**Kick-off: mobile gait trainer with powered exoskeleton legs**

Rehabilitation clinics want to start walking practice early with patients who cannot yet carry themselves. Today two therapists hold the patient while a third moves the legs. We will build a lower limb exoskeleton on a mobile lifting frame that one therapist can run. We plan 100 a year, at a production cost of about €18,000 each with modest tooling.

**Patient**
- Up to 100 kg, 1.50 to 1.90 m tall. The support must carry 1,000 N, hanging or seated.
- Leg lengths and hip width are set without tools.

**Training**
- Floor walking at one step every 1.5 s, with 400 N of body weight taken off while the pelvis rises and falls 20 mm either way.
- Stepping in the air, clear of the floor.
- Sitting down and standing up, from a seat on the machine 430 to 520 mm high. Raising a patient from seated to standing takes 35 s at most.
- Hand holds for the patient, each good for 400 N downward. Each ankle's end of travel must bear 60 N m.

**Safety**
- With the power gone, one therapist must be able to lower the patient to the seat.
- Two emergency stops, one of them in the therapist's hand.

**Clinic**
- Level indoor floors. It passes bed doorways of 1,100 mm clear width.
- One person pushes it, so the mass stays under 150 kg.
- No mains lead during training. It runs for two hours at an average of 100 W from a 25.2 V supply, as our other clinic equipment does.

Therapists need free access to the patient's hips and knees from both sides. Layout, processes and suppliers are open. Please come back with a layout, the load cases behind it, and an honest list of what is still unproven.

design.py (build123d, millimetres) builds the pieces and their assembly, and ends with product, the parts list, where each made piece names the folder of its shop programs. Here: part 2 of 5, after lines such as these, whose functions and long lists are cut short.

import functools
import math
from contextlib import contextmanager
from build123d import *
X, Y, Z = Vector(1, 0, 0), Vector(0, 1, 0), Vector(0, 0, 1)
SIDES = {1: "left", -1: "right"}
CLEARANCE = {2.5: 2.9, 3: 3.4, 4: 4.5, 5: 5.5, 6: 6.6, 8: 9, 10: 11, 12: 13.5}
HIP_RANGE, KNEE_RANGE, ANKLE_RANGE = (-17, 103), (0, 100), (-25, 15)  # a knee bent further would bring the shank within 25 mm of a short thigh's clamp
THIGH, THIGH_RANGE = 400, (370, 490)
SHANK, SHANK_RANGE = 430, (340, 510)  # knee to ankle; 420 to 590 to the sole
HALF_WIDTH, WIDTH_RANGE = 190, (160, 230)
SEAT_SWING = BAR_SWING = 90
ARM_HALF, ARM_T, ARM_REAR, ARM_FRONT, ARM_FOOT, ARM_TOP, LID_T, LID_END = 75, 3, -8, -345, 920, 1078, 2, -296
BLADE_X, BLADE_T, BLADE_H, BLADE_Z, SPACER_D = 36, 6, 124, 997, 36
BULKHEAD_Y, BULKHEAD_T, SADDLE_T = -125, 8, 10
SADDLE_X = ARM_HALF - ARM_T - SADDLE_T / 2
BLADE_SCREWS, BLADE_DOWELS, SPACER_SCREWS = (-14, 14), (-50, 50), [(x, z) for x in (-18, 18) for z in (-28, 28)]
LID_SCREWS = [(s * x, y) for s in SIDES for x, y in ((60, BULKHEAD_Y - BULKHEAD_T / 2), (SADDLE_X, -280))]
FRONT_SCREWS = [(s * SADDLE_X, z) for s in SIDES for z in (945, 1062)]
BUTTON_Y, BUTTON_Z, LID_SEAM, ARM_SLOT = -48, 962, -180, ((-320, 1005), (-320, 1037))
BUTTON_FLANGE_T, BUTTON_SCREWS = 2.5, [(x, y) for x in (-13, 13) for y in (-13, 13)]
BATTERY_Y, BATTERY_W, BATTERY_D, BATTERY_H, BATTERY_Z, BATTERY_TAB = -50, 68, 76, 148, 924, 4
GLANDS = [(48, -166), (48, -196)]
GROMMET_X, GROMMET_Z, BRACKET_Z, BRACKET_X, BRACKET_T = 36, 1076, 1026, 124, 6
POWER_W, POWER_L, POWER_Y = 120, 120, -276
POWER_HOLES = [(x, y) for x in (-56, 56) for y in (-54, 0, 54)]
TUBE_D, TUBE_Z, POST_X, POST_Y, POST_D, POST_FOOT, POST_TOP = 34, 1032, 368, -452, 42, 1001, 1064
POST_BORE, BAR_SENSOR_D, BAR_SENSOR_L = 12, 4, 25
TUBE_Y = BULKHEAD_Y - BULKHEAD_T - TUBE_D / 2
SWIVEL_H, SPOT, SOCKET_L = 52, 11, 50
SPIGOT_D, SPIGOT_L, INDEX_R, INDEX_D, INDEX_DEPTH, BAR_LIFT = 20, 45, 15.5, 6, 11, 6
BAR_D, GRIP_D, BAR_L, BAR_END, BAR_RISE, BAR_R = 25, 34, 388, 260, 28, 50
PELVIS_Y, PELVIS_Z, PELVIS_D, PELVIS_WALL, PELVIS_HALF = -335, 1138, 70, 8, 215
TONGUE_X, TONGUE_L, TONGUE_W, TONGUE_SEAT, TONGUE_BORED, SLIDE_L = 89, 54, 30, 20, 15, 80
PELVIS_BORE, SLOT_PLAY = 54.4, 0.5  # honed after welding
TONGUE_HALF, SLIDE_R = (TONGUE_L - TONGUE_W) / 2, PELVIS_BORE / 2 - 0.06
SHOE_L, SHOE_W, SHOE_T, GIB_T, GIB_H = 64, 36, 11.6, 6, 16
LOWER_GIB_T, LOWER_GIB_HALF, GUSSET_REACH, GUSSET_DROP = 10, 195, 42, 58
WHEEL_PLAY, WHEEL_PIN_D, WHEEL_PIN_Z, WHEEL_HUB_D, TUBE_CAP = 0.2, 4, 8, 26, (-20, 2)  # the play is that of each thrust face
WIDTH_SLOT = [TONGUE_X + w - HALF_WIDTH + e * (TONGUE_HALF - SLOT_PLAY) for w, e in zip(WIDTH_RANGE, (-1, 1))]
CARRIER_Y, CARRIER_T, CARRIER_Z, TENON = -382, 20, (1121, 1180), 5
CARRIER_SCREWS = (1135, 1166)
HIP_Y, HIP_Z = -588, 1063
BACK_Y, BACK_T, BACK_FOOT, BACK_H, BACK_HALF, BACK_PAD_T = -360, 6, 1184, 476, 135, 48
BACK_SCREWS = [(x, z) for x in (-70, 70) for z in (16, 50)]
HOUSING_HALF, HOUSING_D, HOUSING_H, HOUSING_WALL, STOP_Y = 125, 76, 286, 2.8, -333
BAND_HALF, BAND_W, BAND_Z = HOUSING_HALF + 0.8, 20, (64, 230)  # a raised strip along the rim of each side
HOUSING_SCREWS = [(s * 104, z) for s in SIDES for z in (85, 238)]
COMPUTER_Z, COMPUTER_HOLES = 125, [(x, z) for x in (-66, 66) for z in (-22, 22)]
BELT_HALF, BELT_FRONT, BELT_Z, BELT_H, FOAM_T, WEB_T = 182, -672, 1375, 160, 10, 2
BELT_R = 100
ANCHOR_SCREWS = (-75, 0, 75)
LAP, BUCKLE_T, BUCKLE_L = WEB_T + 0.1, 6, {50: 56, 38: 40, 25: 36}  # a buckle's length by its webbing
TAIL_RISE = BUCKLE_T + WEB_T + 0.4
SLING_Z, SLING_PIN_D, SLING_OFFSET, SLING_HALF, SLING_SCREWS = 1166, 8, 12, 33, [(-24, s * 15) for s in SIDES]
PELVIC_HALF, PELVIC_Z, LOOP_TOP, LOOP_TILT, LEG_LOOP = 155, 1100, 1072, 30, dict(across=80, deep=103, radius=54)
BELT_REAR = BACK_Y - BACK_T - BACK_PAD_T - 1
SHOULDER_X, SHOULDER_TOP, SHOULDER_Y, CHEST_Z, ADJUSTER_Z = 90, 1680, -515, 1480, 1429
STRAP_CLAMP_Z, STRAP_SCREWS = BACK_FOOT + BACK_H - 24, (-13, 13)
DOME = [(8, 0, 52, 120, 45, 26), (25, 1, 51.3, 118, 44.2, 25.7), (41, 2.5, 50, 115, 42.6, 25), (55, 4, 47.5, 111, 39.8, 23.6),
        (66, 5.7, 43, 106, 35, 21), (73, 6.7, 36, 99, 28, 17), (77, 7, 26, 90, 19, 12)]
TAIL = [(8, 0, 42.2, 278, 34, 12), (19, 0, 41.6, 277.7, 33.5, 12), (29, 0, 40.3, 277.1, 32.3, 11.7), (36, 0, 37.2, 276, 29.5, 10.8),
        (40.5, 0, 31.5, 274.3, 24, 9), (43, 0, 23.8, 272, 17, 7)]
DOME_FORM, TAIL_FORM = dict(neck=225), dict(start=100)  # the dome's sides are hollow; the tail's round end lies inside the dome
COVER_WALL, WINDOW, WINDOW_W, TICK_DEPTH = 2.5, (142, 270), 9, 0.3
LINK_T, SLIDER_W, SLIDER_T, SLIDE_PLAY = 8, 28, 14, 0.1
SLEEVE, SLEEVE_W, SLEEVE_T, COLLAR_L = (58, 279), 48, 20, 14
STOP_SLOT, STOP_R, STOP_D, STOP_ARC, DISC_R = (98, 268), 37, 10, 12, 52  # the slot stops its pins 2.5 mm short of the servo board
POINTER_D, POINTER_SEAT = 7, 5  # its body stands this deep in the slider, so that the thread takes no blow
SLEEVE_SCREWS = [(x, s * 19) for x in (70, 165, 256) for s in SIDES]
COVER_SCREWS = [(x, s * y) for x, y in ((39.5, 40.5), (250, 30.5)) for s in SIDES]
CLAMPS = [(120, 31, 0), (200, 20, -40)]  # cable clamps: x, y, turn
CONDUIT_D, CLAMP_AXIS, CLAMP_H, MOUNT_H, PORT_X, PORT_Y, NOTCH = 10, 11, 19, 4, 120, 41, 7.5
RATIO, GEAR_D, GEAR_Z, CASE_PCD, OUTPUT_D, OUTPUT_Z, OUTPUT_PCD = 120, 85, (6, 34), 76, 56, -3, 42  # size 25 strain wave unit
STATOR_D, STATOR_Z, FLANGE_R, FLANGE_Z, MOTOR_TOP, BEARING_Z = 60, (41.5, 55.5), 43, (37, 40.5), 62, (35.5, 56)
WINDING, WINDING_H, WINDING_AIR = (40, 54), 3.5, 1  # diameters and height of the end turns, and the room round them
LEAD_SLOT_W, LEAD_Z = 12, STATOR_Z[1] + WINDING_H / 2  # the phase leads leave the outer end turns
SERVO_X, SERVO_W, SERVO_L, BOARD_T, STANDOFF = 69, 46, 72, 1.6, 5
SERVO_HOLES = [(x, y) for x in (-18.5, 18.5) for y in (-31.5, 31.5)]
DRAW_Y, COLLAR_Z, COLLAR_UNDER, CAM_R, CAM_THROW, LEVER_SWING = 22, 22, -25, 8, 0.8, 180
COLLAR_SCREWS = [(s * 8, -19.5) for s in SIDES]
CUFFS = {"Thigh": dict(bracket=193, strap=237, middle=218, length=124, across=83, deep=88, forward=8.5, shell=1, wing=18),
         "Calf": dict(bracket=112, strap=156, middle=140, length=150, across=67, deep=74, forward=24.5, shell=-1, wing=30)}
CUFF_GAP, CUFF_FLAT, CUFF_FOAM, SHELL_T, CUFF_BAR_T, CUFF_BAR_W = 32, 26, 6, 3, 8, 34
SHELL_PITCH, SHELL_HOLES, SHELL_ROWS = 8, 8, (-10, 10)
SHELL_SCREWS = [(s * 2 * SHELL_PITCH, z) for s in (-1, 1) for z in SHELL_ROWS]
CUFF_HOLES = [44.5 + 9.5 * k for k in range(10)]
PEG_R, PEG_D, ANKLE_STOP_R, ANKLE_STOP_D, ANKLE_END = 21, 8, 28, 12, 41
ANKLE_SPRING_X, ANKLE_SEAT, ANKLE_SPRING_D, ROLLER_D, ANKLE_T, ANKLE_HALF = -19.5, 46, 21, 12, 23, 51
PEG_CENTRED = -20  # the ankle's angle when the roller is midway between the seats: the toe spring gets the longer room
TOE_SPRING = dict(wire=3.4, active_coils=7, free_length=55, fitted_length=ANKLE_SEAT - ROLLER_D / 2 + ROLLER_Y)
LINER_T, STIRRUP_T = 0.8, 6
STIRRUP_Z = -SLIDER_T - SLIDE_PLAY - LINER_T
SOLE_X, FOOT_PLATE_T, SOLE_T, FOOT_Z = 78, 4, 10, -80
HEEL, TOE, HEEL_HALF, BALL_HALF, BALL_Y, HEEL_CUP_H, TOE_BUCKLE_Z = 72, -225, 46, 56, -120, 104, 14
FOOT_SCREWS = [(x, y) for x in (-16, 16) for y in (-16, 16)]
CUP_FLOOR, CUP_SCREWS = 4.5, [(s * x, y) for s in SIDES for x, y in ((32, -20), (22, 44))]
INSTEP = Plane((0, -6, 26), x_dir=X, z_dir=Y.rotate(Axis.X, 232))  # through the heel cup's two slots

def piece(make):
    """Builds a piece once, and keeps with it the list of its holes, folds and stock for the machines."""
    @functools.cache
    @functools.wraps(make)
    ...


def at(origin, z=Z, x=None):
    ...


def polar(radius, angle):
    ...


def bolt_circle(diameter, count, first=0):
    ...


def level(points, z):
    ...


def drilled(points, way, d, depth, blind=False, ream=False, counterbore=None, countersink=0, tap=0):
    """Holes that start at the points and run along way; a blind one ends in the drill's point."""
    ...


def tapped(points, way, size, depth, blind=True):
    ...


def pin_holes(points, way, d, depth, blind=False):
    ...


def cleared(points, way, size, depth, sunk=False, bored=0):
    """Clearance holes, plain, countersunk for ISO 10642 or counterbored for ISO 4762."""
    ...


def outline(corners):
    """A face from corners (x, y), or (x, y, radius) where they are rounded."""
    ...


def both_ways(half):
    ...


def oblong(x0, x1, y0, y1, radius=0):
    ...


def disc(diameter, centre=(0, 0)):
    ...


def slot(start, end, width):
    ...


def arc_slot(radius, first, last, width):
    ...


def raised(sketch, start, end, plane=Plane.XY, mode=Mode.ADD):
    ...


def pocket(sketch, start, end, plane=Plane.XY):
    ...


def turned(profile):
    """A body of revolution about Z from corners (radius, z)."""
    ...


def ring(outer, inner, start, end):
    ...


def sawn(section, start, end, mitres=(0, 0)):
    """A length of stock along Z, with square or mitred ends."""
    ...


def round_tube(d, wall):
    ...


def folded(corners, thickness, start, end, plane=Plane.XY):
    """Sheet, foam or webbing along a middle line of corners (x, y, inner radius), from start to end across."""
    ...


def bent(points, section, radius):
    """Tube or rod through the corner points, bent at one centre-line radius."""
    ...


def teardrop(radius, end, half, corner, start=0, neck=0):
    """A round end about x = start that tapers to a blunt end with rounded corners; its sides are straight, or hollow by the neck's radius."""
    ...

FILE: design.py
# =============================================================== Arm and handlebars
def arm_wall(s):
    """One side of the arm with half of its floor."""
    x = s * (ARM_HALF - ARM_T / 2)
    with BuildPart() as part:
        folded([(0, ARM_T / 2), (x, ARM_T / 2, 3), (x, ARM_TOP - ARM_FOOT)], ARM_T, -ARM_REAR, -ARM_FRONT, Plane.XZ)
        pocket(disc(TUBE_D + 0.3, (TUBE_Y, TUBE_Z - ARM_FOOT)), x - ARM_T, x + ARM_T, Plane.YZ)
        pocket(disc(26, (0, BATTERY_Y)), 0, ARM_T)  # under the charging socket
        tapped([(px, POWER_Y + y, 0) for px, y in POWER_HOLES if s * px > 0], Z, 3, ARM_T, False)
        if s > 0:
            tapped(level(GLANDS, 0), Z, 16, ARM_T, False)
        else:
            drilled([(-ARM_HALF, BUTTON_Y, BUTTON_Z - ARM_FOOT)], X, 22.3, ARM_T)  # IEC 60947 22 mm button
            tapped([(-ARM_HALF, BUTTON_Y + y, BUTTON_Z + z - ARM_FOOT) for y, z in BUTTON_SCREWS], X, 3, ARM_T, False)
            pocket(slot(*[(y, z - ARM_FOOT) for y, z in ARM_SLOT], 4), x - ARM_T, x + ARM_T, Plane.YZ)
    return part.part


@piece
def make_left_arm_wall():
    return arm_wall(1)


@piece
def make_right_arm_wall():
    return arm_wall(-1)


@piece
def make_bulkhead():
    half, low, high = ARM_HALF - ARM_T, ARM_FOOT + ARM_T - BLADE_Z, ARM_TOP - BLADE_Z
    with BuildPart() as part:
        raised(outline(both_ways([(half - 22, low), (half, low + 22), (half, high), (48, high), (48, high - 18, 4)])), 0, BULKHEAD_T)
        cleared(level(SPACER_SCREWS, 0), Z, 10, BULKHEAD_T)
        tapped([(x, high, BULKHEAD_T / 2) for x, _ in LID_SCREWS[::2]], -Y, 4, 8)
    return part.part


@piece
def make_saddle():
    """Carries the cross tube on the arm's side wall; its gusset props the lower guide bar, so that the tube's slot cannot spread."""
    front, lid, top = ARM_FRONT - PELVIS_Y, LID_END - PELVIS_Y - 0.5, ARM_TOP - PELVIS_Z
    low, ledge = ARM_FOOT + 15 - PELVIS_Z, -SHOE_W / 2 - LOWER_GIB_T
    gusset = [(front, ledge), (-GUSSET_REACH, ledge), (-GUSSET_REACH, ledge - 5, 3), (front, -GUSSET_DROP, 10)]
    with BuildPart() as part:
        raised(outline([(front, low), (front + 14, low, 5), (14, top - 60, 40), (66, top - 18, 8), (66, top), (lid, top), (lid, -12, 3), (front, -12), *gusset]), 0, SADDLE_T)
        pocket(disc(PELVIS_D), 0, SADDLE_T)
        tapped([(LID_SCREWS[1][1] - PELVIS_Y, top, SADDLE_T / 2)], -Y, 4, 8)
        tapped([(front, z - PELVIS_Z, SADDLE_T / 2) for _, z in FRONT_SCREWS[:2]], X, 4, 8)
    return part.part


@piece
def make_arm_lid():
    with BuildPart() as part:
        riser = LID_END + LID_T / 2
        folded([(LID_SEAM - 0.5, LID_T / 2), (riser, LID_T / 2, 2), (riser, PELVIS_Z - 12 - ARM_TOP)], LID_T, -ARM_HALF, ARM_HALF, Plane.YZ)
        cleared(level(LID_SCREWS[1::2], 0), Z, 4, LID_T)
    return part.part


@piece
def make_battery_lid():
    with BuildPart() as part:
        raised(oblong(-ARM_HALF, ARM_HALF, LID_SEAM, ARM_REAR, 1), 0, LID_T)
        cleared(level(LID_SCREWS[::2], 0), Z, 4, LID_T)
    return part.part


@piece
def make_arm_front():
    between, shoulder, top = SADDLE_X - SADDLE_T / 2 - 3, PELVIS_Z - GUSSET_DROP - 5 - ARM_FOOT, PELVIS_Z - PELVIS_D / 2 - ARM_FOOT
    with BuildPart() as part:
        raised(outline(both_ways([(ARM_HALF, 0, 6), (ARM_HALF, shoulder, 2), (between, shoulder, 2), (between, top, 6)])), 0, ARM_T)
        cleared([(x, z - ARM_FOOT, 0) for x, z in FRONT_SCREWS], Z, 4, ARM_T)
        drilled([(s * GROMMET_X, GROMMET_Z - ARM_FOOT, 0) for s in SIDES], Z, 16, ARM_T)
        tapped([(s * 45, BRACKET_Z - ARM_FOOT, ARM_T) for s in SIDES], -Z, 3, ARM_T, False)
    return part.part


@piece
def make_cable_bracket():
    with BuildPart() as part:
        raised(oblong(-BRACKET_X - 17, BRACKET_X + 17, -11, 11, 5), 0, BRACKET_T)
        cleared([(s * 45, 0, 0) for s in SIDES], Z, 3, BRACKET_T)
        tapped([(s * BRACKET_X + e * 10, 0, 0) for s in SIDES for e in SIDES], Z, 3, BRACKET_T, False)
    return part.part


ELBOW_X = 120
HANDLE_LINE = [(30, 0, 0), (ELBOW_X, 0, 0), (POST_X, (ELBOW_X - POST_X) * math.tan(math.radians(30)), 0), (POST_X, POST_Y + SPOT - TUBE_Y, 0)]


@piece
def make_handle_tube():
    with BuildPart() as part:
        bent(HANDLE_LINE, round_tube(TUBE_D, 2.5), 2 * TUBE_D)
        drilled([(POST_X, POST_Y + INDEX_R - TUBE_Y, TUBE_D / 2)], -Z, BAR_SENSOR_D + 1, TUBE_D)
    return part.part


INDEX_PINS = bolt_circle(2 * INDEX_R, 360 // BAR_SWING, 90 - BAR_SWING / 2)


@piece
def make_handle_post():
    r, h, spigot = POST_D / 2, POST_TOP - POST_FOOT, SPIGOT_D / 2
    top = h + SPIGOT_L
    with BuildPart() as part:
        turned([(0, 0), (r, 0, 2), (r, h - 0.5), (r - 0.5, h), (spigot, h, 0.8), (spigot, top - 1), (spigot - 1, top), (0, top)])
        tapped([(0, 0, top)], -Z, 10, 25)
        pocket(disc(TUBE_D + 0.3, (0, TUBE_Z - POST_FOOT)), -r, -SPOT, Plane.XZ)
        pin_holes(level(INDEX_PINS, h), -Z, INDEX_D, INDEX_DEPTH, True)
        drilled([(0, INDEX_R, h)], -Z, BAR_SENSOR_D + 0.1, POST_TOP - TUBE_Z - TUBE_D / 2 + 1)
        drilled([(0, 0, 0)], Z, POST_BORE, TUBE_Z - POST_FOOT + 8, blind=True)
        for s in SIDES:
            tapped([(s * r, 0, TUBE_Z - POST_FOOT)], X * -s, 4, r - POST_BORE / 2 + 0.5, False)
    return part.part


@piece
def make_post_cap():
    r, stem, hole = POST_D / 2 - 2, POST_BORE / 2 - 0.1, TUBE_Z - POST_FOOT
    with BuildPart() as part:
        turned([(0, -7), (r, -7, 3), (r, 0), (stem, 0), (stem, hole + 6), (stem - 1, hole + 7), (0, hole + 7)])
        drilled([(stem, 0, hole)], -X, 4.2, 2 * stem)  # takes the tips of the post's screws
    return part.part


def swivel_groove():
    return arc_slot(INDEX_R, 90 - BAR_SWING / 2, 90 + BAR_SWING / 2, INDEX_D + 0.1)


@piece
def make_handle_swivel():
    r, bore = POST_D / 2, SPIGOT_D / 2 + 0.05
    with BuildPart() as part:
        turned([(bore + 1, 0), (r - 0.5, 0), (r, 0.5), (r, SWIVEL_H - 0.5), (r - 0.5, SWIVEL_H), (bore, SWIVEL_H), (bore, 1)])
        pocket(disc(TUBE_D + 0.3, (0, SWIVEL_H / 2)), SPOT, r, Plane.XZ)
        pocket(swivel_groove(), 0, 2 * BAR_LIFT)
        drilled(level(INDEX_PINS[2:], 0), Z, INDEX_D + 0.1, BAR_LIFT, blind=True)
    return part.part


@piece
def make_bar_socket():
    r, bore = TUBE_D / 2, BAR_D / 2 + 0.15
    with BuildPart() as part:
        turned([(bore, 0), (r, 0), (r, 11), (r + 2, 13), (r + 2, SOCKET_L - 1), (r + 1, SOCKET_L), (bore, SOCKET_L)])
    return part.part


@piece
def make_handlebar():
    with BuildPart() as part:
        bent([(0, 0, SPOT), (0, 0, BAR_L), (BAR_END, 0, BAR_L)], round_tube(BAR_D, 2), BAR_R)
    return part.part


# =============================================================== Pelvis and back
@piece
def make_cross_tube():
    """A patient of 1,000 N twists each side with 158 N m: 120 MPa in the slot's ends at the widest setting, a third of the yield strength."""
    r, (first, last) = PELVIS_D / 2, WIDTH_SLOT
    with BuildPart() as part:
        sawn(round_tube(PELVIS_D, PELVIS_WALL), -PELVIS_HALF, PELVIS_HALF)
        pocket(disc(PELVIS_BORE), -PELVIS_HALF, PELVIS_HALF)
        for s in SIDES:
            pocket(slot((0, s * first), (0, s * last), TONGUE_W + 2 * SLOT_PLAY), -r, -20, Plane.YZ)
            drilled([(0, s * r, 0)], Y * -s, 20, PELVIS_WALL + 3)  # cable way
            cleared([(0, s * r, e * (PELVIS_HALF - 10)) for e in SIDES], Y * -s, 4, PELVIS_WALL + 1)
    return part.part


def guide_bar(thickness, half):
    with BuildPart() as part:
        sawn(dict(type="rect", w=GIB_H, h=thickness, r=0), -half, half)
    return part.part


@piece
def make_guide_bar():  # lies over the cross tube's slots and keeps the hip arms down
    return guide_bar(GIB_T, WIDTH_RANGE[0] - 2)


@piece
def make_lower_guide_bar():  # takes 4 kN from each shoe, and runs on past the slots' ends
    return guide_bar(LOWER_GIB_T, LOWER_GIB_HALF)


@piece
def make_tongue_shoe():
    with BuildPart() as part:
        raised(oblong(-SHOE_L / 2, SHOE_L / 2, 0.08 - SHOE_W / 2, SHOE_W / 2 - 0.08, 3), 0, SHOE_T)
        pocket(slot((-TONGUE_HALF, 0), (TONGUE_HALF, 0), TONGUE_W - 0.08), 0, SHOE_T)
    return part.part


@piece
def make_width_slide():
    r, start = SLIDE_R, -34
    end, half = start + SLIDE_L, TONGUE_HALF
    with BuildPart() as part:
        turned([(6.5, start), (r - 1, start), (r, start + 1), (r, end - 1), (r - 1, end), (10.5, end), (10, end - 0.5), (10, end - 18), (6.5, end - 18)])
        pocket(slot((0, -half), (0, half), TONGUE_W + 0.1), TONGUE_SEAT, r, Plane.YZ)
        tapped([(TONGUE_SEAT, 0, s * half) for s in SIDES], -X, 10, TONGUE_SEAT - 4, False)
    return part.part


@piece
def make_width_nut():
    with BuildPart() as part:
        turned([(0, 0), (9.5, 0), (9.97, 1), (9.97, 18), (0, 18)])
        tapped([(0, 0, 0)], Z, 12, 18, False)
    return part.part


@piece
def make_width_screw():  # its collar takes the thrust of narrowing, and the pinned hand wheel that of widening
    r, hub = 4.98, TUBE_CAP[1] - TUBE_CAP[0] + 2 * WHEEL_PLAY
    with BuildPart() as part:
        turned([(0, -112), (4.8, -112), (6, -110.8), (6, -5), (9, -5), (9, 0), (r, 0), (r, 37.5), (4.5, 38), (0, 38)])
        drilled([(r, 0, hub + WHEEL_PIN_Z)], -X, WHEEL_PIN_D, 2 * r)
    return part.part


@piece
def make_tube_cap():
    r, rim, (inner, outer) = PELVIS_BORE / 2 - 0.1, PELVIS_D / 2, TUBE_CAP
    with BuildPart() as part:
        turned([(5.08, inner), (r - 1, inner), (r, inner + 1), (r, 0), (rim, 0), (rim, outer - 0.5), (rim - 0.5, outer), (5.08, outer)])
        for s in SIDES:
            tapped([(0, s * r, -10)], Y * -s, 4, 14)
    return part.part


def hip_carrier(s):
    half, end = TONGUE_HALF, HALF_WIDTH + TENON - TONGUE_X
    tongue = PELVIS_Y - TONGUE_SEAT - CARRIER_Y
    low, high = (z - PELVIS_Z for z in CARRIER_Z)
    with BuildPart() as part:
        raised(outline([(-s * 32, low, 10), (s * end, low), (s * end, high), (-s * 32, high, 10)]), 0, CARRIER_T)
        raised(slot((-half, 0), (half, 0), TONGUE_W), -tongue, 0)
        cleared([(e * half, 0, CARRIER_T) for e in SIDES], -Z, 10, CARRIER_T + tongue, bored=TONGUE_BORED)
        tapped([(s * end, z - PELVIS_Z, CARRIER_T / 2) for z in CARRIER_SCREWS], X * -s, 8, 18)
    return part.part


@piece
def make_left_hip_carrier():
    return hip_carrier(1)


@piece
def make_right_hip_carrier():
    return hip_carrier(-1)


BACK_BRACKET_Z = PELVIS_Z + math.sqrt((PELVIS_D / 2) ** 2 - (BACK_Y + BULKHEAD_T - PELVIS_Y) ** 2)


@piece
def make_back_bracket():
    with BuildPart() as part:
        raised(outline(both_ways([(88, BACK_BRACKET_Z - BACK_FOOT), (88, 62, 8)])), 0, BULKHEAD_T)
        cleared(level(BACK_SCREWS, BULKHEAD_T), -Z, 6, BULKHEAD_T)
    return part.part


def back_outline(inset=0):
    return outline(both_ways([(BACK_HALF - inset, inset, 25 - inset), (BACK_HALF - inset, 310, 200), (BACK_HALF - 8 - inset, BACK_H - inset, 30 - inset)]))


@piece
def make_back_plate():
    straps = [(s * SHOULDER_X + x, STRAP_CLAMP_Z - BACK_FOOT) for s in SIDES for x in STRAP_SCREWS]
    with BuildPart() as part:
        raised(back_outline(), 0, BACK_T)
        tapped(level(HOUSING_SCREWS, 0) + [(x, COMPUTER_Z + z, 0) for x, z in COMPUTER_HOLES], Z, 4, BACK_T, False)
        tapped(level(BACK_SCREWS + straps, 0) + [(x, BELT_Z - BACK_FOOT, 0) for x in ANCHOR_SCREWS], Z, 6, BACK_T, False)
    return part.part


@piece
def make_belt_anchor():
    with BuildPart() as part:
        raised(oblong(-90, 90, -20, 20, 6), 0, 4)
        cleared([(x, 0, 0) for x in ANCHOR_SCREWS], Z, 6, 4)
    return part.part


@piece
def make_strap_clamp():  # squeezes a shoulder strap against the back plate, with both screws through the webbing
    with BuildPart() as part:
        raised(oblong(-26, 26, -14, 14, 4), 0, 4)
        cleared([(x, 0, 0) for x in STRAP_SCREWS], Z, 6, 4)
    return part.part


def housing_sections(wall):
    """Plans of the back housing from its foot up: height, draft of that plane, half width, depth, corner radius."""
    rows = [(-34 - wall, 3, HOUSING_HALF - 6, 62, 14), (60, 0, HOUSING_HALF, HOUSING_D - 4, 18), (HOUSING_H - 52, 0, HOUSING_HALF, HOUSING_D, 18),
            (HOUSING_H - wall, -2, HOUSING_HALF - 18, 50, 14)]
    return [Pos(0, 0, z) * Rot(draft, 0, 0) * outline(both_ways([(half - wall, -1 - wall), (half - wall - 2.5, deep - wall, r - wall)]))
            for z, draft, half, deep, r in rows]


STOP_PLACE = Pos(0, 0, HOUSING_H) * Rot(-2, 0, 0) * Pos(0, STOP_Y - BACK_Y)


def screw_wells(diameter, floor):
    for screw in HOUSING_SCREWS:
        add(at((screw[0], floor, screw[1]), Y) * Solid.make_cone(diameter / 2, diameter / 2 + 1.4, HOUSING_D + 4), mode=Mode.SUBTRACT)


@piece
def housing_skin():
    with BuildPart() as part:
        loft(housing_sections(0), ruled=True)
        split(bisect_by=Plane.XZ, keep=Keep.BOTTOM)
        extrude(Plane.XZ * oblong(-BAND_HALF, BAND_HALF, *BAND_Z), BAND_W, dir=Y, taper=2)
        screw_wells(9, HOUSING_WALL)
    return part.part


@piece
def housing_moulding():
    tube, belt = (PELVIS_Y - BACK_Y, PELVIS_Z - BACK_FOOT), BELT_Z - BACK_FOOT
    with BuildPart() as part:
        add(housing_skin())
        with BuildPart(mode=Mode.SUBTRACT):
            loft(housing_sections(HOUSING_WALL), ruled=True)
            screw_wells(13.5, 0)
        pocket(slot(tube, (-20, tube[1] + 2.5), PELVIS_D + 1), -HOUSING_HALF - 1, HOUSING_HALF + 1, Plane.YZ)
        pocket(oblong(-1, WEB_T + 0.5, belt - 27, belt + 27), -HOUSING_HALF - 1, HOUSING_HALF + 1, Plane.YZ)
        for x in range(-48, 49, 12):
            pocket(slot((x, 95), (x, 155), 4), -HOUSING_D, -50, Plane.XZ)  # vents
        cleared([(x, 0, z) for x, z in HOUSING_SCREWS], Y, 4, HOUSING_WALL)
    return part.part


@piece
def make_back_housing():
    with BuildPart() as part:
        add(housing_moulding())
        drilled([STOP_PLACE.position], -STOP_PLACE.z_axis.direction, 22.3, HOUSING_WALL)  # IEC 60947 22 mm button
    return part.part


@piece
def make_back_pad():
    with BuildPart() as part:
        raised(back_outline(1), 0, BACK_PAD_T)
        fillet(part.edges().group_by(Axis.Z)[-1], 12)
    return part.part


@piece
def make_pad_cover():
    with BuildPart() as part:
        raised(back_outline(), 0, BACK_PAD_T + 1)
        fillet(part.edges().group_by(Axis.Z)[-1], 13)
        add(make_back_pad(), mode=Mode.SUBTRACT)
    return part.part


def belt_layer(inset, thickness):
    middle, inner = inset + thickness / 2, inset + thickness
    x, front = BELT_HALF - middle, BELT_FRONT - BELT_REAR + middle
    with BuildPart() as part:
        folded(both_ways([(1, front), (x, front, BELT_R - inner), (x, -middle, 70 - inner)]), thickness, -BELT_H / 2, BELT_H / 2)
    return part.part


@piece
def make_trunk_belt():
    return belt_layer(0, WEB_T)


@piece
def make_belt_lining():
    return belt_layer(WEB_T, FOAM_T)


def buckle_slot(webbing):
    return BUCKLE_L[webbing] / 2 - 8


def buckled(webbing, left, right, front, rear, radii, tail, eye=0):
    """A strap round an oblong, open under its buckle at the front.

    One end passes the buckle's slot and lies back as a tail. The other is sewn to the buckle, or round its bar as an eye with a lap that ends that length past the corner.
    """
    half, x, y = WEB_T / 2, buckle_slot(webbing), -front - WEB_T / 2
    corners = [(right + half, y), (right + half, rear + half), (-left - half, rear + half), (-left - half, y)]

    def turned_back(s, side, radius, length):
        back = s * (side + half + LAP)
        return [(s * x, y, WEB_T), (s * x, y - TAIL_RISE, WEB_T), (back, y - TAIL_RISE, radius + LAP), (back, radius + length - front)]

    fixed = turned_back(1, right, radii[0], eye)[::-1] if eye else [(6, y)]
    folded([*fixed, *[(*corner, r) for corner, r in zip(corners, radii)], *turned_back(-1, left, radii[3], tail)], WEB_T, -webbing / 2, webbing / 2)


@piece
def make_belt_strap():
    rear = BACK_Y - BELT_REAR
    with BuildPart() as part:
        buckled(50, BELT_HALF, BELT_HALF, BELT_REAR - BELT_FRONT, rear, (BELT_R, 44, 44, BELT_R), 10)
        cleared([(screw, rear, 0) for screw in ANCHOR_SCREWS], Y, 6, WEB_T)
    return part.part


SHOULDER_LINE = [(BACK_Y + WEB_T / 2, STRAP_CLAMP_Z - 20), (BACK_Y + WEB_T / 2, BACK_FOOT + BACK_H + 4, 3), (SHOULDER_Y, SHOULDER_TOP, 75),
                 (BELT_FRONT - WEB_T / 2, CHEST_Z, 60)]


@piece
def make_shoulder_strap():
    """Runs from behind the back plate over its top, so that the plate takes the pull and the pad none."""
    front, turn = BELT_FRONT - WEB_T / 2, ADJUSTER_Z + buckle_slot(50)
    knee = Vector(front - TAIL_RISE, CHEST_Z)
    tip = knee + Vector(SHOULDER_Y - front, SHOULDER_TOP - CHEST_Z).normalized() * 110
    line = [*SHOULDER_LINE, (front, turn, WEB_T), (knee.X, turn, WEB_T), (knee.X, knee.Y, 60), (tip.X, tip.Y)]
    with BuildPart() as part:
        folded([(y - BELT_REAR, z - BELT_Z, *r) for y, z, *r in line], WEB_T, -25, 25)
        cleared([(BACK_Y - BELT_REAR, STRAP_CLAMP_Z - BELT_Z, x) for x in STRAP_SCREWS], X, 6, WEB_T)
    return part.part


@piece
def make_buckle_tab():  # its loop round the buckle's bar is drawn flat
    with BuildPart() as part:
        raised(oblong(-BUCKLE_L[50] / 2, 12, -25, 25, 2), 0, WEB_T)
    return part.part


@piece
def make_chest_strap():
    x, y = buckle_slot(25), WEB_T / 2
    with BuildPart() as part:
        folded([(SHOULDER_X + 24, y), (x, y, WEB_T), (x, y + TAIL_RISE, WEB_T), (SHOULDER_X - 27, y + TAIL_RISE)], WEB_T, -12.5, 12.5, Plane.XZ)
    return part.part


@piece
def make_chest_tab():
    with BuildPart() as part:
        raised(oblong(-SHOULDER_X - 24, -6, -12.5, 12.5, 2), 0, WEB_T)
    return part.part


# The patient hangs in a seat harness: a padded loop round each groin, sewn with the pelvic belt to a riser on each hip arm
RISER_X = PELVIC_HALF + WEB_T + LAP


@piece
def make_pelvic_belt():
    with BuildPart() as part:
        buckled(50, PELVIC_HALF, PELVIC_HALF, LEG_LOOP["deep"], 140, (50, 75, 75, 50), 25, eye=25)
    return part.part


@piece
def make_leg_loop():
    across, deep, radius = LEG_LOOP.values()
    with BuildPart() as part:
        buckled(50, across, across, deep, deep, [radius] * 4, 20, eye=75)
    return part.part


@piece
def make_loop_pad():
    across, deep, radius = LEG_LOOP.values()
    x, y = across - FOAM_T / 2, deep - FOAM_T / 2
    with BuildPart() as part:
        folded([(radius - across, -y), (x, -y, radius - FOAM_T), (x, y, radius - FOAM_T), (radius - across, y)], FOAM_T, -32, 32)
    return part.part


@piece
def make_sling_riser():
    """A sewn eye round the anchor's pin, which is its origin; the long end runs on over the belt to the leg loop."""
    pin = Vector(HALF_WIDTH - SLING_OFFSET, SLING_Z)
    x, belt, loop = RISER_X + WEB_T / 2 - pin.X, PELVIC_Z + 26 - pin.Y, LOOP_TOP + 0.3 - pin.Y
    up = Vector(LAP / 2 - x, -belt).normalized()
    eye = [up * (SLING_PIN_D + LAP) / 2 + up.cross(Z) * s * 6.4 for s in (-1, 1)]
    end = Vector(x, loop) + polar(50, LOOP_TILT - 90)
    with BuildPart() as part:
        folded([(x - LAP, belt - 50), (x - LAP, belt, 10), *[(p.X, p.Y, SLING_PIN_D / 2) for p in eye], (x, belt - 1, 10), (x, loop, 4), (end.X, end.Y)],
               WEB_T, -25, 25)
    return part.part


@piece
def make_sling_anchor():
    with BuildPart() as part:
        raised(oblong(-38, 10, -SLING_HALF, SLING_HALF, 3), 0, SLING_OFFSET + 9)
        pocket(oblong(-38, 10, -26, 26), 8, 30)
        pocket(oblong(-12, 20, -26, 26, 3.5), 3, 30)
        cleared(level(SLING_SCREWS, 8), -Z, 6, 8, sunk=True)
        for s in SIDES:
            drilled([(0, s * SLING_HALF, SLING_OFFSET)], Y * -s, SLING_PIN_D + 0.1, SLING_HALF - 26)
    return part.part


# =============================================================== Hip and knee drives
def clamp_place(k, s):
    x, y, turn = CLAMPS[k]
    return Pos(x, s * y, LINK_T) * Rot(0, 0, turn if s > 0 else 180 - turn)


@piece
def make_link_plate():
    with BuildPart() as part:
        with BuildSketch() as face:
            add(teardrop(*DOME[0][2:], **DOME_FORM))
            add(teardrop(*TAIL[0][2:], **TAIL_FORM))
            fillet(face.vertices().filter_by_position(Axis.X, 100, 125), 12)
        extrude(amount=LINK_T)
        pocket(disc(GEAR_D + 0.03), GEAR_Z[0], LINK_T)
        pocket(disc(OUTPUT_D + 2), 0, LINK_T)
        pocket(slot((STOP_SLOT[0] + 0.2, 0), (STOP_SLOT[1] - 0.2, 0), 7.4), 0, LINK_T)
        raised(arc_slot(STOP_R, -STOP_ARC, STOP_ARC, STOP_D), -GEAR_Z[0], 0)  # the joint's hard stop
        tapped(level(bolt_circle(CASE_PCD, 8, 22.5), GEAR_Z[0]), -Z, 4, GEAR_Z[0], False)
        tapped(level(SLEEVE_SCREWS, LINK_T), -Z, 4, LINK_T, False)
        tapped([(SERVO_X + x, y, LINK_T) for x, y in SERVO_HOLES], -Z, 3, LINK_T, False)
        tapped([(clamp_place(k, s) * Pos(e * 10, 0)).position for k in (0, 1) for s in SIDES for e in SIDES], -Z, 3, LINK_T, False)
        cleared(level(COVER_SCREWS, 0), Z, 3, LINK_T, bored=3)
    return part.part


def winding_room():
    return disc(WINDING[1] + 2 * WINDING_AIR) - disc(WINDING[0] - 2 * WINDING_AIR)


WINDING_ROOM_Z = (STATOR_Z[0] - WINDING_H - WINDING_AIR, STATOR_Z[1] + WINDING_H + WINDING_AIR)


@piece
def make_bearing_plate():
    lip, r, top = GEAR_Z[1] - 2, GEAR_D / 2 + 0.02, FLANGE_Z[1]
    with BuildPart() as part:
        turned([(9, GEAR_Z[1]), (r, GEAR_Z[1]), (r, lip + 0.4), (r + 0.4, lip), (45, lip), (45, FLANGE_Z[0]), (STATOR_D / 2 - 0.02, FLANGE_Z[0]),
                (STATOR_D / 2 - 0.02, top - 0.5), (STATOR_D / 2 - 0.5, top), (11, top), (10.51, top - 0.5), (10.51, BEARING_Z[0]), (9, BEARING_Z[0])])  # 6801 seat, H7
        pocket(winding_room(), *WINDING_ROOM_Z)
        cleared(level(bolt_circle(CASE_PCD, 8, 22.5), FLANGE_Z[0]), -Z, 4, FLANGE_Z[0] - GEAR_Z[1])
    return part.part


def lead_slot():
    """Open from the housing's mouth to the end turns, so that the stator slides in with its leads on."""
    return oblong(-LEAD_SLOT_W / 2, LEAD_SLOT_W / 2, FLANGE_Z[0] - 6, WINDING_ROOM_Z[1], 3.2)


@piece
def make_motor_housing():
    r, seat = STATOR_D / 2 + 0.02, BEARING_Z[1]
    with BuildPart() as part:
        turned([(r + 0.5, FLANGE_Z[0]), (FLANGE_R, FLANGE_Z[0]), (FLANGE_R, FLANGE_Z[1]), (33, FLANGE_Z[1]), (33, MOTOR_TOP - 4), (29, MOTOR_TOP), (8, MOTOR_TOP),
                (8, seat + 5.2), (9.505, seat + 5.2), (9.505, seat + 0.4), (9.9, seat), (28, seat), (28, STATOR_Z[1]), (r, STATOR_Z[1]),
                (r, FLANGE_Z[0] + 0.5)])  # 6800 seat, H7: this bearing floats
        pocket(winding_room(), *WINDING_ROOM_Z)
        cleared(level(bolt_circle(CASE_PCD, 8, 22.5), FLANGE_Z[0]), Z, 4, FLANGE_Z[1] - FLANGE_Z[0])
        tapped([(0, s * 14, MOTOR_TOP) for s in SIDES], -Z, 3, MOTOR_TOP - seat, False)
        pocket(lead_slot(), WINDING[1] / 2, FLANGE_R, Plane.YZ)
    return part.part


@piece
def make_rotor_shaft():
    low, high = BEARING_Z
    hub, inner, outer = 11.02 / 2, 12.004 / 2, 10.004 / 2  # p6 in the wave generator, k5 in the bearings
    with BuildPart() as part:
        turned([(3.25, 22), (5, 22), (hub, 22.5), (hub, 33), (inner - 0.2, 33), (inner, 33.5), (inner, low + 5), (7.4, low + 5), (7.4, STATOR_Z[0] + 1),
                (6.98, STATOR_Z[0] + 1), (6.98, high - 1.5), (6.3, high - 0.8), (6.3, high), (outer, high), (outer, MOTOR_TOP + 1.2),
                (4.7, MOTOR_TOP + 1.5), (3.25, MOTOR_TOP + 1.5)])
        pocket(oblong(4.8, 7, -6, 6), 22, 33)  # driving flat
    return part.part


@piece
def make_encoder_rod():  # brings the output's angle up through the rotor
    top = MOTOR_TOP + 1.5
    with BuildPart() as part:
        turned([(0, 12), (1.7, 12), (1.98, 12.3), (1.98, 20), (2.75, 20), (2.75, top - 2), (0, top - 2)])
    return part.part


def circuit_board(width, length, holes):
    with BuildPart() as part:
        raised(oblong(-width / 2, width / 2, -length / 2, length / 2), 0, BOARD_T)
        drilled(level(holes, 0), Z, 3.2, BOARD_T)
    return part.part


@piece
def make_servo_board():
    return circuit_board(SERVO_W, SERVO_L, SERVO_HOLES)


@piece
def make_power_board():
    return circuit_board(POWER_W, POWER_L, POWER_HOLES)


@piece
def make_cable_clamp():
    with BuildPart() as part:
        raised(oblong(-14, 14, -4, 4, 3), 0, CLAMP_H)
        raised(disc(CONDUIT_D + 4, (0, CLAMP_AXIS)), -16, 0, Plane.XZ)
        drilled([(0, -4, CLAMP_AXIS)], Y, CONDUIT_D, 20)
        pocket(oblong(0, 15, -5, 17), CLAMP_AXIS - 0.5, CLAMP_AXIS + 0.5)  # one screw draws the slit shut, and then clamps through solid
        cleared([(s * 10, 0, 0) for s in SIDES], Z, 3, CLAMP_H)
    return part.part


def cover_sections(rows, form, wall):
    drops = [wall * (0.4 + 0.6 * (k / (len(rows) - 1)) ** 2) for k in range(len(rows))]
    return [Pos(0, 0, z - drop) * Rot(0, tilt, 0) * teardrop(*[size - wall for size in sizes], **form) for (z, tilt, *sizes), drop in zip(rows, drops)]


def window_outline(more=0):
    return slot((WINDOW[0] + WINDOW_W / 2, 0), (WINDOW[1] - WINDOW_W / 2, 0), WINDOW_W + more)


@piece
def cover_skin():
    top = TAIL[-1][0]
    with BuildPart() as part:
        loft(cover_sections(DOME, DOME_FORM, 0))
        loft(cover_sections(TAIL, TAIL_FORM, 0))
        pocket(window_outline(0.4), top - 1, top + 1)
        crown = Pos(0, 0, DOME[-1][0] - 0.6) * Rot(0, DOME[-1][1], 0)
        extrude(crown * Pos(50, 0) * arc_slot(33, -24, 24, 1.6), 2, dir=Z, mode=Mode.SUBTRACT)
    return part.part


@piece
def cover_moulding():
    """All four covers come from this one mould."""
    top = TAIL[-1][0]
    with BuildPart() as part:
        add(cover_skin())
        with BuildPart(mode=Mode.SUBTRACT):
            loft(cover_sections(DOME, DOME_FORM, COVER_WALL))
            loft(cover_sections(TAIL, TAIL_FORM, COVER_WALL))
            for screw in COVER_SCREWS:
                extrude(Plane.XY.offset(LINK_T) * disc(6, screw), 70, taper=-0.6, mode=Mode.SUBTRACT)
        with Locations(level(COVER_SCREWS, LINK_T)):
            Cone(1.2, 1.05, 14, align=(Align.CENTER, Align.CENTER, Align.MIN), mode=Mode.SUBTRACT)
        pocket(window_outline(-2), top - 4, top + 1)
    return part.part


def cable_notches(s):
    return [Pos(0, 0, -LINK_T) * clamp_place(k, s) * slot((0, 4), (0, 30), 2 * NOTCH) for k in (0, 1)]


def leg_cover(s):
    with BuildPart() as part:
        add(cover_moulding())
        for notch in cable_notches(s):
            pocket(notch, LINK_T, LINK_T + CLAMP_AXIS + NOTCH)
        drilled([(PORT_X, -s * (PORT_Y + 1), LINK_T + CLAMP_AXIS)], Y * s, 12, 7)  # service port
    return part.part


@piece
def make_left_leg_cover():
    return leg_cover(1)


@piece
def make_right_leg_cover():
    return leg_cover(-1)


SCALE_TICKS = [(x, 3 if k % 2 else 1.5) for k, x in enumerate(range(STOP_SLOT[1] - 5, WINDOW[0] + 4, -5))]


@piece
def make_scale_window():
    with BuildPart() as part:
        raised(window_outline(), 0, 1.5)
        with BuildSketch(Plane.XY.offset(1.5)):
            for x, half in SCALE_TICKS:
                with Locations((x, 0)):
                    Rectangle(0.2, 2 * half)
        extrude(amount=-TICK_DEPTH, mode=Mode.SUBTRACT)
    return part.part

# =============================================================== Sliding links
CHANNEL = (SLIDER_W / 2 + SLIDE_PLAY, SLIDER_T + 2 * SLIDE_PLAY)  # half width, depth


@piece
def make_link_sleeve():
    with BuildPart() as part:
        raised(outline([(SLEEVE[0], -SLEEVE_W / 2, 5), (SLEEVE[1], -SLEEVE_W / 2), (SLEEVE[1], SLEEVE_W / 2), (SLEEVE[0], SLEEVE_W / 2, 5)]), -SLEEVE_T, 0)
        raised(oblong(SLEEVE[1] - 17, SLEEVE[1], -SLEEVE_W / 2, SLEEVE_W / 2), COLLAR_UNDER, -SLEEVE_T)  # lug for the collar's screws
        pocket(oblong(*SLEEVE, -CHANNEL[0], CHANNEL[0]), -CHANNEL[1], 0)
        cleared(level(SLEEVE_SCREWS, -SLEEVE_T), Z, 4, SLEEVE_T, bored=7)
        tapped([(cuff["bracket"], s * 19, -SLEEVE_T) for cuff in CUFFS.values() for s in SIDES], Z, 5, 10)
        tapped([(SLEEVE[1], *screw) for screw in COLLAR_SCREWS], -X, 4, 12)
    return part.part


@piece
def make_clamp_collar():
    """A slit collar, kept short and narrow so that the shank folds past it. Its X lies across the link and its Y along the joint's axis."""
    (half, depth), front, rear = CHANNEL, -SLEEVE_W / 2, DRAW_Y + COLLAR_L / 2
    with BuildPart() as part:
        with BuildSketch():
            add(outline([(front, COLLAR_UNDER, 5), (rear, COLLAR_UNDER, 2), (rear, COLLAR_Z, 1), (front, COLLAR_Z, 10)]))
            add(oblong(-half, half, SLIDE_PLAY - depth, -SLIDE_PLAY / 2), mode=Mode.SUBTRACT)
            with Locations([(s * (half - 1.7), y) for s in SIDES for y in (-1.8, 1.8 - depth)]):
                Circle(2.5, mode=Mode.SUBTRACT)
            add(slot((front + 6, -7), (rear + 8, -7), 4.5), mode=Mode.SUBTRACT)
        extrude(amount=COLLAR_L / 2, both=True)
        cleared(level(COLLAR_SCREWS, COLLAR_L / 2), -Z, 4, COLLAR_L)
        cleared([(DRAW_Y, COLLAR_Z, 0)], -Y, 5, COLLAR_Z - COLLAR_UNDER)
    return part.part


def lever_fork():
    return slot((-6, 0), (12, 0), 5.6)


@piece
def make_cam_lever():
    with BuildPart() as part:
        with BuildSketch():
            add(disc(2 * CAM_R, (0, -CAM_THROW)))
            top = CAM_R - CAM_THROW
            add(outline([(0, top), (-46, top, 40), (-62, 0, 2), (-59, -6, 2), (-44, -1, 30), (-16, -1, 12), (-4, -7.5)]))
        extrude(amount=COLLAR_L / 2, both=True)
        pocket(lever_fork(), -12, 12, Plane.XZ)
        drilled([(0, 0, COLLAR_L / 2)], -Z, 9, COLLAR_L, ream=True)
    return part.part


@piece
def make_cam_barrel():
    half = COLLAR_L / 2
    with BuildPart() as part:
        turned([(0, -half), (4, -half), (4.47, 0.5 - half), (4.47, half - 0.5), (4, half), (0, half)])
        tapped([(0, -4.47, 0)], Y, 5, 8.94, False)
    return part.part


@piece
def make_pointer():  # stops the slide and shows its length in the window
    r, tip = POINTER_D / 2, POINTER_SEAT + 35
    with BuildPart() as part:
        turned([(0, -8), (1.5, -8), (2, -7.5), (2, 0), (r - 0.3, 0), (r, 0.3), (r, tip - 4), (1, tip), (0, tip)])
    return part.part


def pointer_seat(x, z):
    """A bore for the pointer's body, room for the run-out of its thread, and the thread."""
    tapped([(x, 0, z)], -Z, 4, SLIDER_T, False)
    drilled([(x, 0, z)], -Z, CLEARANCE[4], POINTER_SEAT + 1.5, blind=True, counterbore=(POINTER_D + 0.1, POINTER_SEAT))


def output_seat(first, last):
    """Pilot, screw holes and the two-way hard stop of a plate that is bolted to a gear's output."""
    pocket(disc(OUTPUT_D + 0.03), OUTPUT_Z, 0)
    pocket(arc_slot(STOP_R, min(first, last) - STOP_ARC + 1.1, max(first, last) + STOP_ARC - 1.1, STOP_D + 1.6),
           -GEAR_Z[0] - 0.5, 0)  # closed all round, so no finger gets in
    cleared(level(bolt_circle(OUTPUT_PCD, 6), -SLIDER_T - 1), Z, 5, SLIDER_T - 2, bored=5.5)


def hip_arm(s):
    top, under, groove = HIP_Z - CARRIER_Z[1], HIP_Z - CARRIER_Z[0], CARRIER_Y - HIP_Y
    corners = [(0, -32), (top, -32, 22), (top, groove + 7, 2), (under, groove + 7, 2), (under, 32, 8), (0, 32)]
    with BuildPart() as part:
        with BuildSketch() as face:
            Circle(DISC_R)
            add(outline([(x, s * y, *r) for x, y, *r in corners]))
            fillet([v for v in face.vertices() if abs(Vector(v).length - DISC_R) < 0.01 and v.X < 0], 8)
        raised(face.sketch, -SLIDER_T - 1, -1)
        output_seat(*[-s * a for a in HIP_RANGE])
        pocket(oblong(top, under, s * (groove + 0.03), s * (groove - CARRIER_T - 0.03)), -SLIDER_T - 1, TENON - SLIDER_T - 1)
        cleared([(HIP_Z - z, s * (groove - CARRIER_T / 2), -1) for z in CARRIER_SCREWS], -Z, 8, SLIDER_T - TENON, sunk=True)
        tapped([(HIP_Z - SLING_Z - x, y, -SLIDER_T - 1) for x, y in SLING_SCREWS], Z, 6, 9.5)
    return part.part


@piece
def make_left_hip_arm():
    return hip_arm(1)


@piece
def make_right_hip_arm():
    return hip_arm(-1)


THIGH_PINS = (STOP_SLOT[0] - THIGH_RANGE[0], STOP_SLOT[1] - THIGH_RANGE[1])
SHANK_PIN = STOP_SLOT[0] - SHANK_RANGE[0]
# Shanks too short for the pointer to reach the window are read on the slider's inner face, at the collar's end
SHANK_TICKS = [(SLEEVE[1] + COLLAR_L - length, 1.5 if length % 10 else 3) for length in range(SHANK_RANGE[0], SCALE_TICKS[-1][0] - SHANK_PIN + 1, 5)]


def thigh_slider(s):
    with BuildPart() as part:
        with BuildSketch() as face:
            Circle(DISC_R)
            add(oblong(THIGH_PINS[0] - 36, 0, -SLIDER_W / 2, SLIDER_W / 2, 3))
            fillet(face.vertices().filter_by_position(Axis.X, -DISC_R, -1), 14)
        raised(face.sketch, -SLIDER_T - 1, -1)
        output_seat(*[s * a for a in KNEE_RANGE])
        tapped([(THIGH_PINS[0], 0, -1)], -Z, 4, SLIDER_T, False)
        pointer_seat(THIGH_PINS[1], -1)
    return part.part


@piece
def make_left_thigh_slider():
    return thigh_slider(1)


@piece
def make_right_thigh_slider():
    return thigh_slider(-1)


@piece
def make_shank_slider():
    head = [(-36, ANKLE_HALF, 6), (-2, ANKLE_HALF, 14), (ANKLE_END, 18, 12)]
    whole = [(SHANK_PIN - 44, SLIDER_W / 2, 3), (-36, SLIDER_W / 2, 6.5), *head]
    inner, width = -SLIDER_T - SLIDE_PLAY, ANKLE_SPRING_D + 1
    with BuildPart() as part:
        for half, thickness in ((whole, SLIDER_T), (head, ANKLE_T)):
            raised(outline(half + [(x, -y, r) for x, y, r in reversed(half)]), inner, inner + thickness)
        with BuildSketch() as room:  # for the roller and both springs
            Rectangle(width, 2 * ANKLE_SEAT)
            with GridLocations(width - 4, 2 * ANKLE_SEAT - 4, 2, 2):
                Circle(3)
        pocket(Pos(ANKLE_SPRING_X, 0) * room.sketch, inner, inner + ANKLE_SPRING_D + 0.3)
        sweep_angle = (ANKLE_RANGE[1] - ANKLE_RANGE[0]) / 2 - 0.3
        pocket(arc_slot(ANKLE_STOP_R, -sweep_angle, sweep_angle, ANKLE_STOP_D + 0.3), inner, inner + 6)  # stops
        drilled([(0, 0, inner)], Z, 12, ANKLE_T, ream=True)
        pointer_seat(SHANK_PIN, inner + SLIDER_T)
        for x, half in SHANK_TICKS:
            pocket(outline([(x - TICK_DEPTH, inner), (x, inner + TICK_DEPTH), (x + TICK_DEPTH, inner)]), -half, half, Plane.XZ)
            with Locations([(x, s * half, inner) for s in SIDES]):
                Cone(TICK_DEPTH, 0, TICK_DEPTH, align=(Align.CENTER, Align.CENTER, Align.MIN), mode=Mode.SUBTRACT)
    return part.part


# =============================================================== Feet
def ankle_pins(s):
    """Place and size of the spring peg and of the stop pin on the stirrup."""
    return (polar(PEG_R, 180 + s * PEG_CENTRED), PEG_D), (polar(ANKLE_STOP_R, s * sum(ANKLE_RANGE) / 2), ANKLE_STOP_D)


@piece
def make_ankle_liner():  # thrust face that takes the foot's tilting moment off the pivot
    with BuildPart() as part:
        raised(disc(72) + oblong(0, ANKLE_END, -22, 22, 8), 0, LINER_T)
        for spot, d in (((0, 0), 10), *ankle_pins(1)):
            drilled([(*spot, 0)], Z, d + 0.3, LINER_T)
    return part.part


def stirrup(s):
    z, x = STIRRUP_Z - STIRRUP_T / 2, SOLE_X + STIRRUP_T / 2
    with BuildPart() as part:
        folded([(-36, z), (x, z, 8), (x, FOOT_Z - 26)], STIRRUP_T, -36, 36, Plane.XZ)
        raised(disc(72) + oblong(0, 100, -26, 26), -120, 0, mode=Mode.INTERSECT)
        for spot, d in ankle_pins(s):
            pin_holes([(*spot, STIRRUP_Z)], -Z, d, STIRRUP_T)
        tapped([(0, 0, STIRRUP_Z)], -Z, 8, STIRRUP_T, False)
        tapped([(SOLE_X + STIRRUP_T, y, FOOT_Z + across) for across, y in FOOT_SCREWS], -X, 4, STIRRUP_T, False)
    return part.part


@piece
def make_left_stirrup():
    return stirrup(1)


@piece
def make_right_stirrup():
    return stirrup(-1)


def foot_outline():
    return outline(both_ways([(BALL_HALF - 14, TOE, 42), (BALL_HALF, BALL_Y - 26, 100), (BALL_HALF, BALL_Y + 24, 100), (HEEL_HALF, -42, 100), (HEEL_HALF, HEEL, 42)]))


@piece
def make_foot_plate():
    with BuildPart() as part:
        raised(foot_outline(), 0, FOOT_PLATE_T)
        cleared(level(FOOT_SCREWS, FOOT_PLATE_T), -Z, 4, FOOT_PLATE_T, sunk=True)
        tapped(level(CUP_SCREWS, FOOT_PLATE_T), -Z, 4, FOOT_PLATE_T, False)
    return part.part


@piece
def make_sole():
    with BuildPart() as part:
        raised(foot_outline(), 0, SOLE_T)
        pocket(oblong(-28, 70, -27, 27, 2), 0, SOLE_T)  # room for the stirrup
    return part.part


@piece
def make_heel_cup():
    def plan(inset, front):
        return outline(both_ways([(HEEL_HALF - inset, front), (HEEL_HALF - inset, HEEL - inset, 42 - inset)]))
    with BuildPart() as part:
        raised(plan(0, -32), 0, HEEL_CUP_H)
        pocket(plan(3, -33), CUP_FLOOR, HEEL_CUP_H)
        pocket(outline([(-33, 44), (0, HEEL_CUP_H + 1), (-33, HEEL_CUP_H + 1)]), -50, 50, Plane.YZ)
        pocket(oblong(24, 54, 14, 60, 12), -50, 50, Plane.YZ)
        pocket(oblong(-15.6, 15.6, -1.1, 1.5, 0.5), -50, 50, Plane(INSTEP.origin, x_dir=INSTEP.z_dir, z_dir=X))
        cleared(level(CUP_SCREWS, CUP_FLOOR), -Z, 4, CUP_FLOOR, sunk=True)
    return part.part


@piece
def make_ankle_strap():  # runs round the back of the heel cup
    with BuildPart() as part:
        buckled(38, HEEL_HALF, HEEL_HALF, HEEL_HALF, HEEL, (28, 42, 42, 28), 45)
    return part.part


@piece
def make_instep_strap():  # each end passes a slot of the heel cup and laps back with hook-and-loop tape
    inner, top = HEEL_HALF - 5.7, 64
    outer = inner + TAIL_RISE
    with BuildPart() as part:
        folded(both_ways([(1, top + LAP), (outer, top + LAP, 30), (outer, 0, WEB_T), (inner, 0, WEB_T), (inner, top, 30)]), WEB_T, -15, 15)
    return part.part


@piece
def make_toe_strap():  # passes under the foot plate; its X runs down
    with BuildPart() as part:
        buckled(25, 50, TOE_BUCKLE_Z, BALL_HALF + 2, BALL_HALF + 2, (WEB_T, WEB_T, 42, 34), 36)
    return part.part


# =============================================================== Cuffs: X across the leg, Y toward the shell, Z along the leg
@piece
def make_cuff_bracket():
    """The shell moves a hole outward for each 16 mm that its wrap is drawn in. At the narrowest hips, thigh cuffs of 134 stay 10 mm apart and their shells 57."""
    first = SLEEVE_T - CUFF_GAP - CUFFS["Thigh"]["across"] + SHELL_SCREWS[0][0]
    spots = [(first + k * SHELL_PITCH, CUFF_BAR_T, z) for k in range(SHELL_HOLES) for z in SHELL_ROWS]
    with BuildPart() as part:
        folded([(-CUFF_BAR_T / 2, -142), (-CUFF_BAR_T / 2, CUFF_BAR_T / 2, 12), (first - 9, CUFF_BAR_T / 2)], CUFF_BAR_T, -CUFF_BAR_W / 2, CUFF_BAR_W / 2)
        fillet(part.edges().filter_by(Axis.X).group_by(Axis.Y)[0] + part.edges().filter_by(Axis.Y).group_by(Axis.X)[0], 6)
        cleared([(0, -y, 0) for y in CUFF_HOLES], -X, 5, CUFF_BAR_T)  # set the cuff's offset
        cleared(spots, -Y, 4, CUFF_BAR_T)  # the shell's screws pass through to hand nuts
    return part.part


def cuff_pad(cuff):
    """Leaves the wrap's flap bare, so that the cuff closes on a slim leg too."""
    x, y = (cuff[size] - WEB_T - CUFF_FOAM / 2 for size in ("across", "deep"))
    r = x - CUFF_FOAM / 2 - CUFF_FLAT
    with BuildPart() as part:
        folded([(1 - CUFF_FLAT, -y), (x, -y, r), (x, y, r), (-x, y, r), (-x, -CUFF_FLAT / 2)], CUFF_FOAM, -cuff["length"] / 2, cuff["length"] / 2)
    return part.part


def cuff_wrap(cuff):
    """Its free end laps over the other with hook-and-loop tape."""
    x, y = (cuff[size] - WEB_T / 2 for size in ("across", "deep"))
    r = x - WEB_T / 2 - CUFF_FLAT
    with BuildPart() as part:
        folded([(-CUFF_FLAT, -y), (x, -y, r), (x, y, r), (-x, y, r), (-x, -y - LAP, r), (x + LAP, -y - LAP, r + LAP), (x + LAP, r + 4 - y)],
               WEB_T, -cuff["length"] / 2, cuff["length"] / 2)
    return part.part


def cuff_shell(cuff):
    """A shallow cradle, so that the cloth alone sets the cuff's width."""
    r, y, half = cuff["across"] - CUFF_FLAT, cuff["deep"] + SHELL_T / 2, cuff["length"] / 2 - 12
    run = (r + SHELL_T / 2) * math.tan(math.radians(cuff["wing"] / 2))
    tip = Vector(CUFF_FLAT + run, y) + polar(run + 3, -cuff["wing"])
    with BuildPart() as part:
        folded(both_ways([(tip.X, tip.Y), (CUFF_FLAT + run, y, r)]), SHELL_T, -half, half)
        cleared([(x, cuff["deep"], cuff["bracket"] - cuff["middle"] + z) for x, z in SHELL_SCREWS], Y, 4, SHELL_T, sunk=True)
    return part.part


def cuff_strap(cuff):
    """Runs round wrap and shell together."""
    across, deep = cuff["across"], cuff["deep"]
    r = across - CUFF_FLAT
    with BuildPart() as part:
        buckled(50, across, across + LAP, deep + LAP, deep + SHELL_T, (r, r - SHELL_T, r - SHELL_T, r), 40)
    return part.part


@piece
def make_thigh_pad():
    return cuff_pad(CUFFS["Thigh"])


@piece
def make_thigh_wrap():
    return cuff_wrap(CUFFS["Thigh"])


@piece
def make_thigh_shell():
    return cuff_shell(CUFFS["Thigh"])


@piece
def make_thigh_strap():
    return cuff_strap(CUFFS["Thigh"])


@piece
def make_calf_pad():
    return cuff_pad(CUFFS["Calf"])


@piece
def make_calf_wrap():
    return cuff_wrap(CUFFS["Calf"])


@piece
def make_calf_shell():
    return cuff_shell(CUFFS["Calf"])


@piece
def make_calf_strap():
    return cuff_strap(CUFFS["Calf"])


def ankle_spring(spring):
    with BuildPart() as part:
        ring(ANKLE_SPRING_D, ANKLE_SPRING_D - 2 * spring["wire"], 0, spring["fitted_length"])
    return part.part


@piece
def make_toe_spring():  # with the heel spring 0.3 N m a degree, and 3.4 N m at the level foot
    """36 N/mm, shot peened. A step takes it from 155 to 535 MPa of corrected shear, and the stop to 875."""
    return ankle_spring(TOE_SPRING)
